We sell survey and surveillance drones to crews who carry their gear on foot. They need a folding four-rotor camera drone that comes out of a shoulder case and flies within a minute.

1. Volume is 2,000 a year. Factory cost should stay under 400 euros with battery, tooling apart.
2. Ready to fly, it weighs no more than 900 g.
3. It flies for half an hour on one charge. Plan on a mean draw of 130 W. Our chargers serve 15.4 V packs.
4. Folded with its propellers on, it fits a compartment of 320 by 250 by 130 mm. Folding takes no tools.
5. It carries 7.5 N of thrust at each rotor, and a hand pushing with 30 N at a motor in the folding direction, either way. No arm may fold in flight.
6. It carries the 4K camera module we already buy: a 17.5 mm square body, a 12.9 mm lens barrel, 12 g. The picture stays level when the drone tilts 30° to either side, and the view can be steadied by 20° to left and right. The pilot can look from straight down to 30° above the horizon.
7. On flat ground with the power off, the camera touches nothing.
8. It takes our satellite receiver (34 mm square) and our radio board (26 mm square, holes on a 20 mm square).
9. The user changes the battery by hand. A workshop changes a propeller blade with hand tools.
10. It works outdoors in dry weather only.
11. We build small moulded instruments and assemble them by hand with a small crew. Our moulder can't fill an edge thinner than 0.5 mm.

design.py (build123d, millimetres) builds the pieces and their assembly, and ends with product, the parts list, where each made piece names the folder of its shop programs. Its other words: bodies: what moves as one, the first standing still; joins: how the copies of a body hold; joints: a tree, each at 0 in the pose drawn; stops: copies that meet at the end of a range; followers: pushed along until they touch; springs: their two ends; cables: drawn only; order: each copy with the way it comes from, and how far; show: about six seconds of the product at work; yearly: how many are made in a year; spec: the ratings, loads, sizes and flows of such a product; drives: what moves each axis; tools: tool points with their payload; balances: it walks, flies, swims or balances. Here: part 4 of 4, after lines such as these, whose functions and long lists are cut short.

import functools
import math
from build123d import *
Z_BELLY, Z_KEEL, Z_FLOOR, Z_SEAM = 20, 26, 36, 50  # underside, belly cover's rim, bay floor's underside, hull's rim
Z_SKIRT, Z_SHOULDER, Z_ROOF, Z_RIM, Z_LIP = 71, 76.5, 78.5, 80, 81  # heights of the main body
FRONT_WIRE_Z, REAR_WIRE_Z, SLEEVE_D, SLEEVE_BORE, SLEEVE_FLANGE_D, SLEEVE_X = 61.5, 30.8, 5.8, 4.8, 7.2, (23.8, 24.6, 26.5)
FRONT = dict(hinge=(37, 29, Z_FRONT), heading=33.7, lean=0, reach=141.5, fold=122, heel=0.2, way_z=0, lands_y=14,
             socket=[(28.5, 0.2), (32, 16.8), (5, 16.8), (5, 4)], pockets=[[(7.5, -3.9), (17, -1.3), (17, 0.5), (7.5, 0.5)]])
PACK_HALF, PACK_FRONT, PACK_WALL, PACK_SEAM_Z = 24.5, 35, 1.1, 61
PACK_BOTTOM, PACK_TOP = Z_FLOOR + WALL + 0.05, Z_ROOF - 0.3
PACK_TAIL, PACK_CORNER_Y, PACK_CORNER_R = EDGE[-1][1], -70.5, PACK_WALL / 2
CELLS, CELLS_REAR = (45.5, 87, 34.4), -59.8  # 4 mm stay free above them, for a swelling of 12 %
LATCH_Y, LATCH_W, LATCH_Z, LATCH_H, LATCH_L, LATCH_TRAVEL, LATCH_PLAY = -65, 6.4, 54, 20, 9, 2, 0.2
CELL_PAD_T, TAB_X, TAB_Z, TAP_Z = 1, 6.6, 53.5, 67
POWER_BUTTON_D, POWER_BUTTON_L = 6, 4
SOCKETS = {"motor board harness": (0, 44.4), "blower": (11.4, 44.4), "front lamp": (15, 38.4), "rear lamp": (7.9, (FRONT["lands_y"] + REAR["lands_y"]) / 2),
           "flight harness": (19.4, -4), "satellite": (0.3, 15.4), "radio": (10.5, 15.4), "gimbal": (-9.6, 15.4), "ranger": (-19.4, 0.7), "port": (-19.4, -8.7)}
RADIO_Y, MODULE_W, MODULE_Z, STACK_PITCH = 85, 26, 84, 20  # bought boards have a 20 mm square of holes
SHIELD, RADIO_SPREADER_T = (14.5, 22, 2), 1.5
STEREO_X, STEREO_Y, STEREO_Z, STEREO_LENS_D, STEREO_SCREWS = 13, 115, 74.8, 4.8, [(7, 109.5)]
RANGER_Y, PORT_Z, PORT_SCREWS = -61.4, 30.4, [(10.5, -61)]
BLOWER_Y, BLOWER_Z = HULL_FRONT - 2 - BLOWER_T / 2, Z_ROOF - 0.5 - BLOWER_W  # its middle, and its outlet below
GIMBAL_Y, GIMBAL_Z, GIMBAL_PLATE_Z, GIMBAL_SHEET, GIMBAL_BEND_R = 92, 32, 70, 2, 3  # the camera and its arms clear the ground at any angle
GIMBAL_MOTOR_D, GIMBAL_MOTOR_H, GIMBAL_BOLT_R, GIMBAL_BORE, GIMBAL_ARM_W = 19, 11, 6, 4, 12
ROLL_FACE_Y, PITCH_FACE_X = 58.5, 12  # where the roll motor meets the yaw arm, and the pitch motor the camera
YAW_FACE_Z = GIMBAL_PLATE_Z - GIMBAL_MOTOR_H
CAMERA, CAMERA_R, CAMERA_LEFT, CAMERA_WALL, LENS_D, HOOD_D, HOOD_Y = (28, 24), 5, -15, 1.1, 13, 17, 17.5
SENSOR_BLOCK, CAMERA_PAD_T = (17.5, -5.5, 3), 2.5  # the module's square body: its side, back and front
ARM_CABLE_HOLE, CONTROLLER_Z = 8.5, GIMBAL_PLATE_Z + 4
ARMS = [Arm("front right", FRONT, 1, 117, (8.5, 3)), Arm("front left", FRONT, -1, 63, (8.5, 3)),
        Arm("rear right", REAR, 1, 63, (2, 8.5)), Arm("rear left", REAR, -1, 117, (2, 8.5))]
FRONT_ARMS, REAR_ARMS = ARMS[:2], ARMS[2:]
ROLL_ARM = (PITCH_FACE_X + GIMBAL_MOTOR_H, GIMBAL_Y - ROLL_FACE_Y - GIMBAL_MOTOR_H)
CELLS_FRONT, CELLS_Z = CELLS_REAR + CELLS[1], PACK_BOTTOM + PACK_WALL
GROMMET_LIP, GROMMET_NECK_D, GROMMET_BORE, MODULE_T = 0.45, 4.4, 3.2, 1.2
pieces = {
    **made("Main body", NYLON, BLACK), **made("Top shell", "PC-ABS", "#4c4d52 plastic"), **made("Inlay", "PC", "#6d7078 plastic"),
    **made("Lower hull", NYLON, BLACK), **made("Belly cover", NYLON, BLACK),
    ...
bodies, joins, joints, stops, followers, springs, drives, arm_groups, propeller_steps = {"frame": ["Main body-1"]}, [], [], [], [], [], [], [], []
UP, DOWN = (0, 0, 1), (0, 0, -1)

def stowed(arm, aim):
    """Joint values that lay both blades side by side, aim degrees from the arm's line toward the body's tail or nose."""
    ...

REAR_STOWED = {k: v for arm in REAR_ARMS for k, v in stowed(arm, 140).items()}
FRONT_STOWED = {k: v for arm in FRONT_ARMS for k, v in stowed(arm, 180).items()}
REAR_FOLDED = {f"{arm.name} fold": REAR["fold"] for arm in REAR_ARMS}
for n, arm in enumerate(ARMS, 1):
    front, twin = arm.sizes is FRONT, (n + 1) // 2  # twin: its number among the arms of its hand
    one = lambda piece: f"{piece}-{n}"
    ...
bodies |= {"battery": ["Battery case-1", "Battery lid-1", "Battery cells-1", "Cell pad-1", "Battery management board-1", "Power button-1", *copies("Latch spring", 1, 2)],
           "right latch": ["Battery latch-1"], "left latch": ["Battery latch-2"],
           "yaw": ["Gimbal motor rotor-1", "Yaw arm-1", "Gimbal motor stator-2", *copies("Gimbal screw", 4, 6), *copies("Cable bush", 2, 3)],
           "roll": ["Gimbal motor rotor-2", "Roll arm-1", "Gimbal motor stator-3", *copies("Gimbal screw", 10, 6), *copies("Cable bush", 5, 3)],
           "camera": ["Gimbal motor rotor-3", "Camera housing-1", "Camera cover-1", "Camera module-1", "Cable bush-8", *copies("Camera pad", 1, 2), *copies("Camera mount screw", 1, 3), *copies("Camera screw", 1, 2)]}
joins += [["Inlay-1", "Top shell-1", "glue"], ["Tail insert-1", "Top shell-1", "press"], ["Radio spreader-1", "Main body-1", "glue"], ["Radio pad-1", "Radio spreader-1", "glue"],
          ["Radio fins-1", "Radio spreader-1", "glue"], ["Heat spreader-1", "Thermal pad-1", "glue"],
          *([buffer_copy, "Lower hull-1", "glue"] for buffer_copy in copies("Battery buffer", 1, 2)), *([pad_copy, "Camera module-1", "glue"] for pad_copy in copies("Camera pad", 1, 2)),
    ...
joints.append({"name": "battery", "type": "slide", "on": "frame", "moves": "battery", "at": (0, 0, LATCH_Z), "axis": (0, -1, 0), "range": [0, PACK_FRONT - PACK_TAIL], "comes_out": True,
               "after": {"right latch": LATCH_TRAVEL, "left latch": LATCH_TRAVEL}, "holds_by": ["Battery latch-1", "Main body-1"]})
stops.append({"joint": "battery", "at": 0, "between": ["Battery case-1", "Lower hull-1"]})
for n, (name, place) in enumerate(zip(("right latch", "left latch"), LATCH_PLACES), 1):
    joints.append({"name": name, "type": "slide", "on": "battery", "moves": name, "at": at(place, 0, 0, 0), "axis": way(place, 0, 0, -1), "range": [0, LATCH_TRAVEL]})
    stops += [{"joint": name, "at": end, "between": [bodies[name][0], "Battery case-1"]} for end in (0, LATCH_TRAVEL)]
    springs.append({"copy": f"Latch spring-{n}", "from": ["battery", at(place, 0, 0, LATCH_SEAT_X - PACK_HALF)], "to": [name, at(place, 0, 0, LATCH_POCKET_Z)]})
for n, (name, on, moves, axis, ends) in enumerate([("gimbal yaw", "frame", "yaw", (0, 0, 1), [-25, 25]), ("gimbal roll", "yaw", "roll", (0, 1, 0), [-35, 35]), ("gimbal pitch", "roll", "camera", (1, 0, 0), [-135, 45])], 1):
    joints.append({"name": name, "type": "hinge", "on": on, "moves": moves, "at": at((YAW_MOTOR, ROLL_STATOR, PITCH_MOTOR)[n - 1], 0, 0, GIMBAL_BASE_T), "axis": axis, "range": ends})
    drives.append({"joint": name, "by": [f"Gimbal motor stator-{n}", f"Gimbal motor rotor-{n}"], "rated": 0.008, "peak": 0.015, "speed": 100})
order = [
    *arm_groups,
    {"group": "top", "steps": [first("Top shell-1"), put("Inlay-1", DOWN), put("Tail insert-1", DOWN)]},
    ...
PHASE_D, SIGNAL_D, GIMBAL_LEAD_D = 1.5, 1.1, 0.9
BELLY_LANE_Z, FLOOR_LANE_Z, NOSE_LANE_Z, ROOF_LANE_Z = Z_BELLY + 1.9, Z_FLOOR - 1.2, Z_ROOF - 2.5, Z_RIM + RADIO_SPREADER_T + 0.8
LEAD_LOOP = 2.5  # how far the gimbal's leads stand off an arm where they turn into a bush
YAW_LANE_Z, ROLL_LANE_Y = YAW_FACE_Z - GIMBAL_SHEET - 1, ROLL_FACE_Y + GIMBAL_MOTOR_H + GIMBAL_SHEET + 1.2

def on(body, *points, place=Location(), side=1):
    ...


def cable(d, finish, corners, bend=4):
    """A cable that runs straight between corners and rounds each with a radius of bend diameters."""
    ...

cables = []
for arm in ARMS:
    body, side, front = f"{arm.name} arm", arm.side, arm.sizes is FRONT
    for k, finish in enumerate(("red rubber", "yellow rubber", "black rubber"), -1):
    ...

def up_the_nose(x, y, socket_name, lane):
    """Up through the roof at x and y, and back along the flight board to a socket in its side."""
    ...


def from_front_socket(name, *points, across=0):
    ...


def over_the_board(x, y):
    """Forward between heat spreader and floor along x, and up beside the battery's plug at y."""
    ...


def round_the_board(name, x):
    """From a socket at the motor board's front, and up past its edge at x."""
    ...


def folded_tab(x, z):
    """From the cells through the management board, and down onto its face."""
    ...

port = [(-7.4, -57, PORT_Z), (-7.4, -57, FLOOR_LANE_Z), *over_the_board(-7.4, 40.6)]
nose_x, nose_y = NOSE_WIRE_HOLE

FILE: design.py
cables += [cable(SIGNAL_D, "black rubber", corners) for corners in (
    on("frame", *round_the_board("motor board harness", 17), (16.5, 44.4, FRONT_WIRE_Z), *up_the_nose(19.5, 40.5, "flight harness", 26.2)),
    on("frame", (-5, RANGER_Y + 3, Z_BELLY + 2.3), (-5, RANGER_Y + 3, Z_BELLY + 4), (-5, -54.8, Z_KEEL + 2), (-5, -54.8, FLOOR_LANE_Z), *over_the_board(-5, 40), *up_the_nose(-19, 39.5, "ranger", -26.2)),
    on("frame", *port, *up_the_nose(-20, 41.5, "port", -26.2)),
    on("frame", *port, (-20.3, 42, Z_SKIRT + 2), (-20.3, 42, MODULE_Z - 1), (-19.5, 62, MODULE_Z - 1), (-17.5, 80, MODULE_Z + 0.6), (-MODULE_W / 2, 80, MODULE_Z + 0.6), side=-1),
    on("frame", *round_the_board("blower", 5), (9, 44.4, BLOWER_Z - 5), (9, 44.4, BLOWER_Z)),
    from_front_socket("satellite", (0, 28, MODULE_Z + GROMMET_LIP + MODULE_T + 0.3)),
    from_front_socket("radio", (9.5, 24.5, ROOF_LANE_Z), (9, 60, ROOF_LANE_Z), (4, 68, MODULE_Z - 1), (4, RADIO_Y - SHIELD[1] / 2, MODULE_Z - 1)),
    *(from_front_socket("gimbal", (x, 24.5, ROOF_LANE_Z), (x, 57, ROOF_LANE_Z), (x - 4.2, nose_y - 2.5, ROOF_LANE_Z + 0.3), (x - 8.5, nose_y + 2, NOSE_LANE_Z), (x - 3, 73.5, NOSE_LANE_Z),
                        (x + 4, GIMBAL_Y - MODULE_W / 2 + 1.5, CONTROLLER_Z + 1.5), across=x - SOCKETS["gimbal"][0]) for x in (-8.4, -9.6)),
    on("frame", (14.2, STEREO_Y - 3, NOSE_LANE_Z), (14.2, 73, NOSE_LANE_Z), (nose_x, nose_y, NOSE_LANE_Z - 0.4), (nose_x, nose_y, MODULE_Z + 0.6), (7, RADIO_Y - MODULE_W / 2, MODULE_Z + 0.6)))]
# the power button's lead keeps to the pack's upper edges, where the cells don't swell
x, z, board_y = CELLS[0] / 2 - 0.1, PACK_TOP - PACK_WALL - 0.5, CELLS_FRONT + CELL_PAD_T + 0.5
cables.append(cable(0.5, "orange rubber", on("battery", (0, PACK_TAIL + POWER_BUTTON_L, PACK_SEAM_Z), (0, LATCH_Y, PACK_SEAM_Z), (0, LATCH_Y, z), (0, CELLS_REAR + 0.4, z), (x, CELLS_REAR + 0.4, z),
                                             (x, board_y, z), (18, board_y, z), (18, board_y, CELLS_Z + 33))))
cables += [cable(0.3, finish, folded_tab(x, TAB_Z)) for x, finish in ((-TAB_X, "red rubber"), (TAB_X, "black rubber"))]  # the stack's end tabs
cables += [cable(0.3, "white rubber", folded_tab(x, TAP_Z)) for x in (-7.5, -2.5, 2.5, 7.5)]  # its three balance taps, and the thermistor's pair


def down_the_yaw_shaft(x, y):
    """Out of the shaft and back along the yaw arm, two over two; they are bonded to its underside, above the camera's sweep."""
    under_the_arm = [(x, GIMBAL_Y + y, YAW_FACE_Z - GIMBAL_SHEET - LEAD_LOOP - y - 0.6), (x, GIMBAL_Y - 12, YAW_LANE_Z - y), (x, ROLL_LANE_Y, YAW_LANE_Z - y)]
    return on("frame", (x, GIMBAL_Y + y, GIMBAL_PLATE_Z)) + on("yaw", *under_the_arm)


def through_the_roll_shaft(x, z):
    back, hole_z = ROLL_FACE_Y - GIMBAL_SHEET - LEAD_LOOP, YAW_FACE_Z - ARM_CABLE_HOLE + (0.4 if z else -0.5)
    behind_the_arm = [(z, ROLL_FACE_Y + 2, hole_z), (z, back, hole_z), (x, back, GIMBAL_Z + z), (x, ROLL_FACE_Y + 4, GIMBAL_Z + z)]
    return on("yaw", *behind_the_arm) + on("roll", (x, ROLL_LANE_Y, GIMBAL_Z + z), (13, ROLL_LANE_Y, GIMBAL_Z + z))


def into_the_camera(z):
    hole_y, outside = ROLL_FACE_Y + GIMBAL_MOTOR_H + ARM_CABLE_HOLE, ROLL_ARM[0] + GIMBAL_SHEET + LEAD_LOOP
    return on("roll", (20, hole_y, GIMBAL_Z + z), (outside, hole_y, GIMBAL_Z + z), (outside, GIMBAL_Y, GIMBAL_Z + z)) + on("camera", (SENSOR_BLOCK[0] / 2, GIMBAL_Y, GIMBAL_Z + z))


def from_the_controller(x, y):
    return on("frame", (x, GIMBAL_Y + 7, CONTROLLER_Z + 2.3), (x, GIMBAL_Y + y, CONTROLLER_Z + 2.8)) + down_the_yaw_shaft(x, y)


# to the yaw, roll and pitch motors; to the camera's inertial sensor
cables += [cable(GIMBAL_LEAD_D, "black rubber", corners) for corners in (
    on("frame", (0, GIMBAL_Y - MODULE_W / 2, CONTROLLER_Z + 0.5), (0, 73, CONTROLLER_Z + 0.5), (0, 73, GIMBAL_PLATE_Z - 2.5), (0, GIMBAL_Y - GIMBAL_MOTOR_D / 2, GIMBAL_PLATE_Z - 2.5)),
    from_the_controller(0.6, 0.6) + on("yaw", (1.5, ROLL_FACE_Y + 2, YAW_FACE_Z - ARM_CABLE_HOLE - 0.5), (1.5, ROLL_FACE_Y + 2, GIMBAL_Z + GIMBAL_MOTOR_D / 2)),
    from_the_controller(-0.6, 0.6) + through_the_roll_shaft(-0.1, 0) + on("roll", (20.5, 77.5, GIMBAL_Z), (20.5, GIMBAL_Y - GIMBAL_MOTOR_D / 2, GIMBAL_Z)),
    from_the_controller(-0.6, -0.5) + through_the_roll_shaft(-0.6, -0.7) + into_the_camera(-0.5),
    on("frame", (5.8, RADIO_Y - MODULE_W / 2, MODULE_Z + 0.6), (nose_x - 1, nose_y - 1.2, MODULE_Z + 0.6), (nose_x - 1, nose_y - 1.2, NOSE_LANE_Z), (12, 73, NOSE_LANE_Z + 0.5),
       (0.6, 83, CONTROLLER_Z + 3), (0.6, GIMBAL_Y - 0.5, CONTROLLER_Z + 3)) + down_the_yaw_shaft(0.6, -0.5) + through_the_roll_shaft(-0.6, 0.7) + into_the_camera(0.5))]

spun = lambda degrees: {f"{arm.name} rotor": degrees for arm in ARMS}
turned_on = lambda pose: {name: value + 2160 * name.endswith("rotor") for name, value in pose.items()}
show = [{"light": True, "seconds": 0.3},
        {"move": {**spun(1080), "gimbal pitch": -80, "gimbal yaw": 22}, "seconds": 1.4, "steady": True},
        {"move": {**spun(2160), "gimbal pitch": 15, "gimbal yaw": -22, "gimbal roll": 25}, "seconds": 1.4, "steady": True},
        {"move": {**turned_on(REAR_STOWED | FRONT_STOWED), "gimbal pitch": 0, "gimbal yaw": 0, "gimbal roll": 0}, "seconds": 0.8},
        {"move": REAR_FOLDED, "seconds": 1}, {"move": {f"{arm.name} fold": FRONT["fold"] for arm in FRONT_ARMS}, "seconds": 1},
        {"move": turned_on({k: v for arm in REAR_ARMS for k, v in stowed(arm, 160).items()}), "seconds": 0.3}]

FULL_THRUST, HAND_AT_MOTOR = 7.5, 30  # newtons
product = {
    "name": "Folding quadcopter camera drone", "yearly": 2000, "balances": True,  # it flies
    "pieces": pieces, "bodies": bodies, "joins": joins, "joints": joints, "stops": stops, "followers": followers, "springs": springs, "drives": drives, "cables": cables, "order": order, "show": show,
    "tools": [{"on": "Camera housing-1", "at": (0, GIMBAL_Y + HOOD_Y, GIMBAL_Z), "payload_kg": 0}],  # the camera is the only payload
    "spec": {"grams": 900, "volts": 15.4, "watts": 130, "run_hours": 0.5,
             "loads": [*({"on": f"Hub base-{n}", "newtons": FULL_THRUST, "way": UP} for n in (1, 3)),
                       *({"joint": f"{arm.name} fold", "newtons": HAND_AT_MOTOR} for arm in ARMS[::2])]},
}
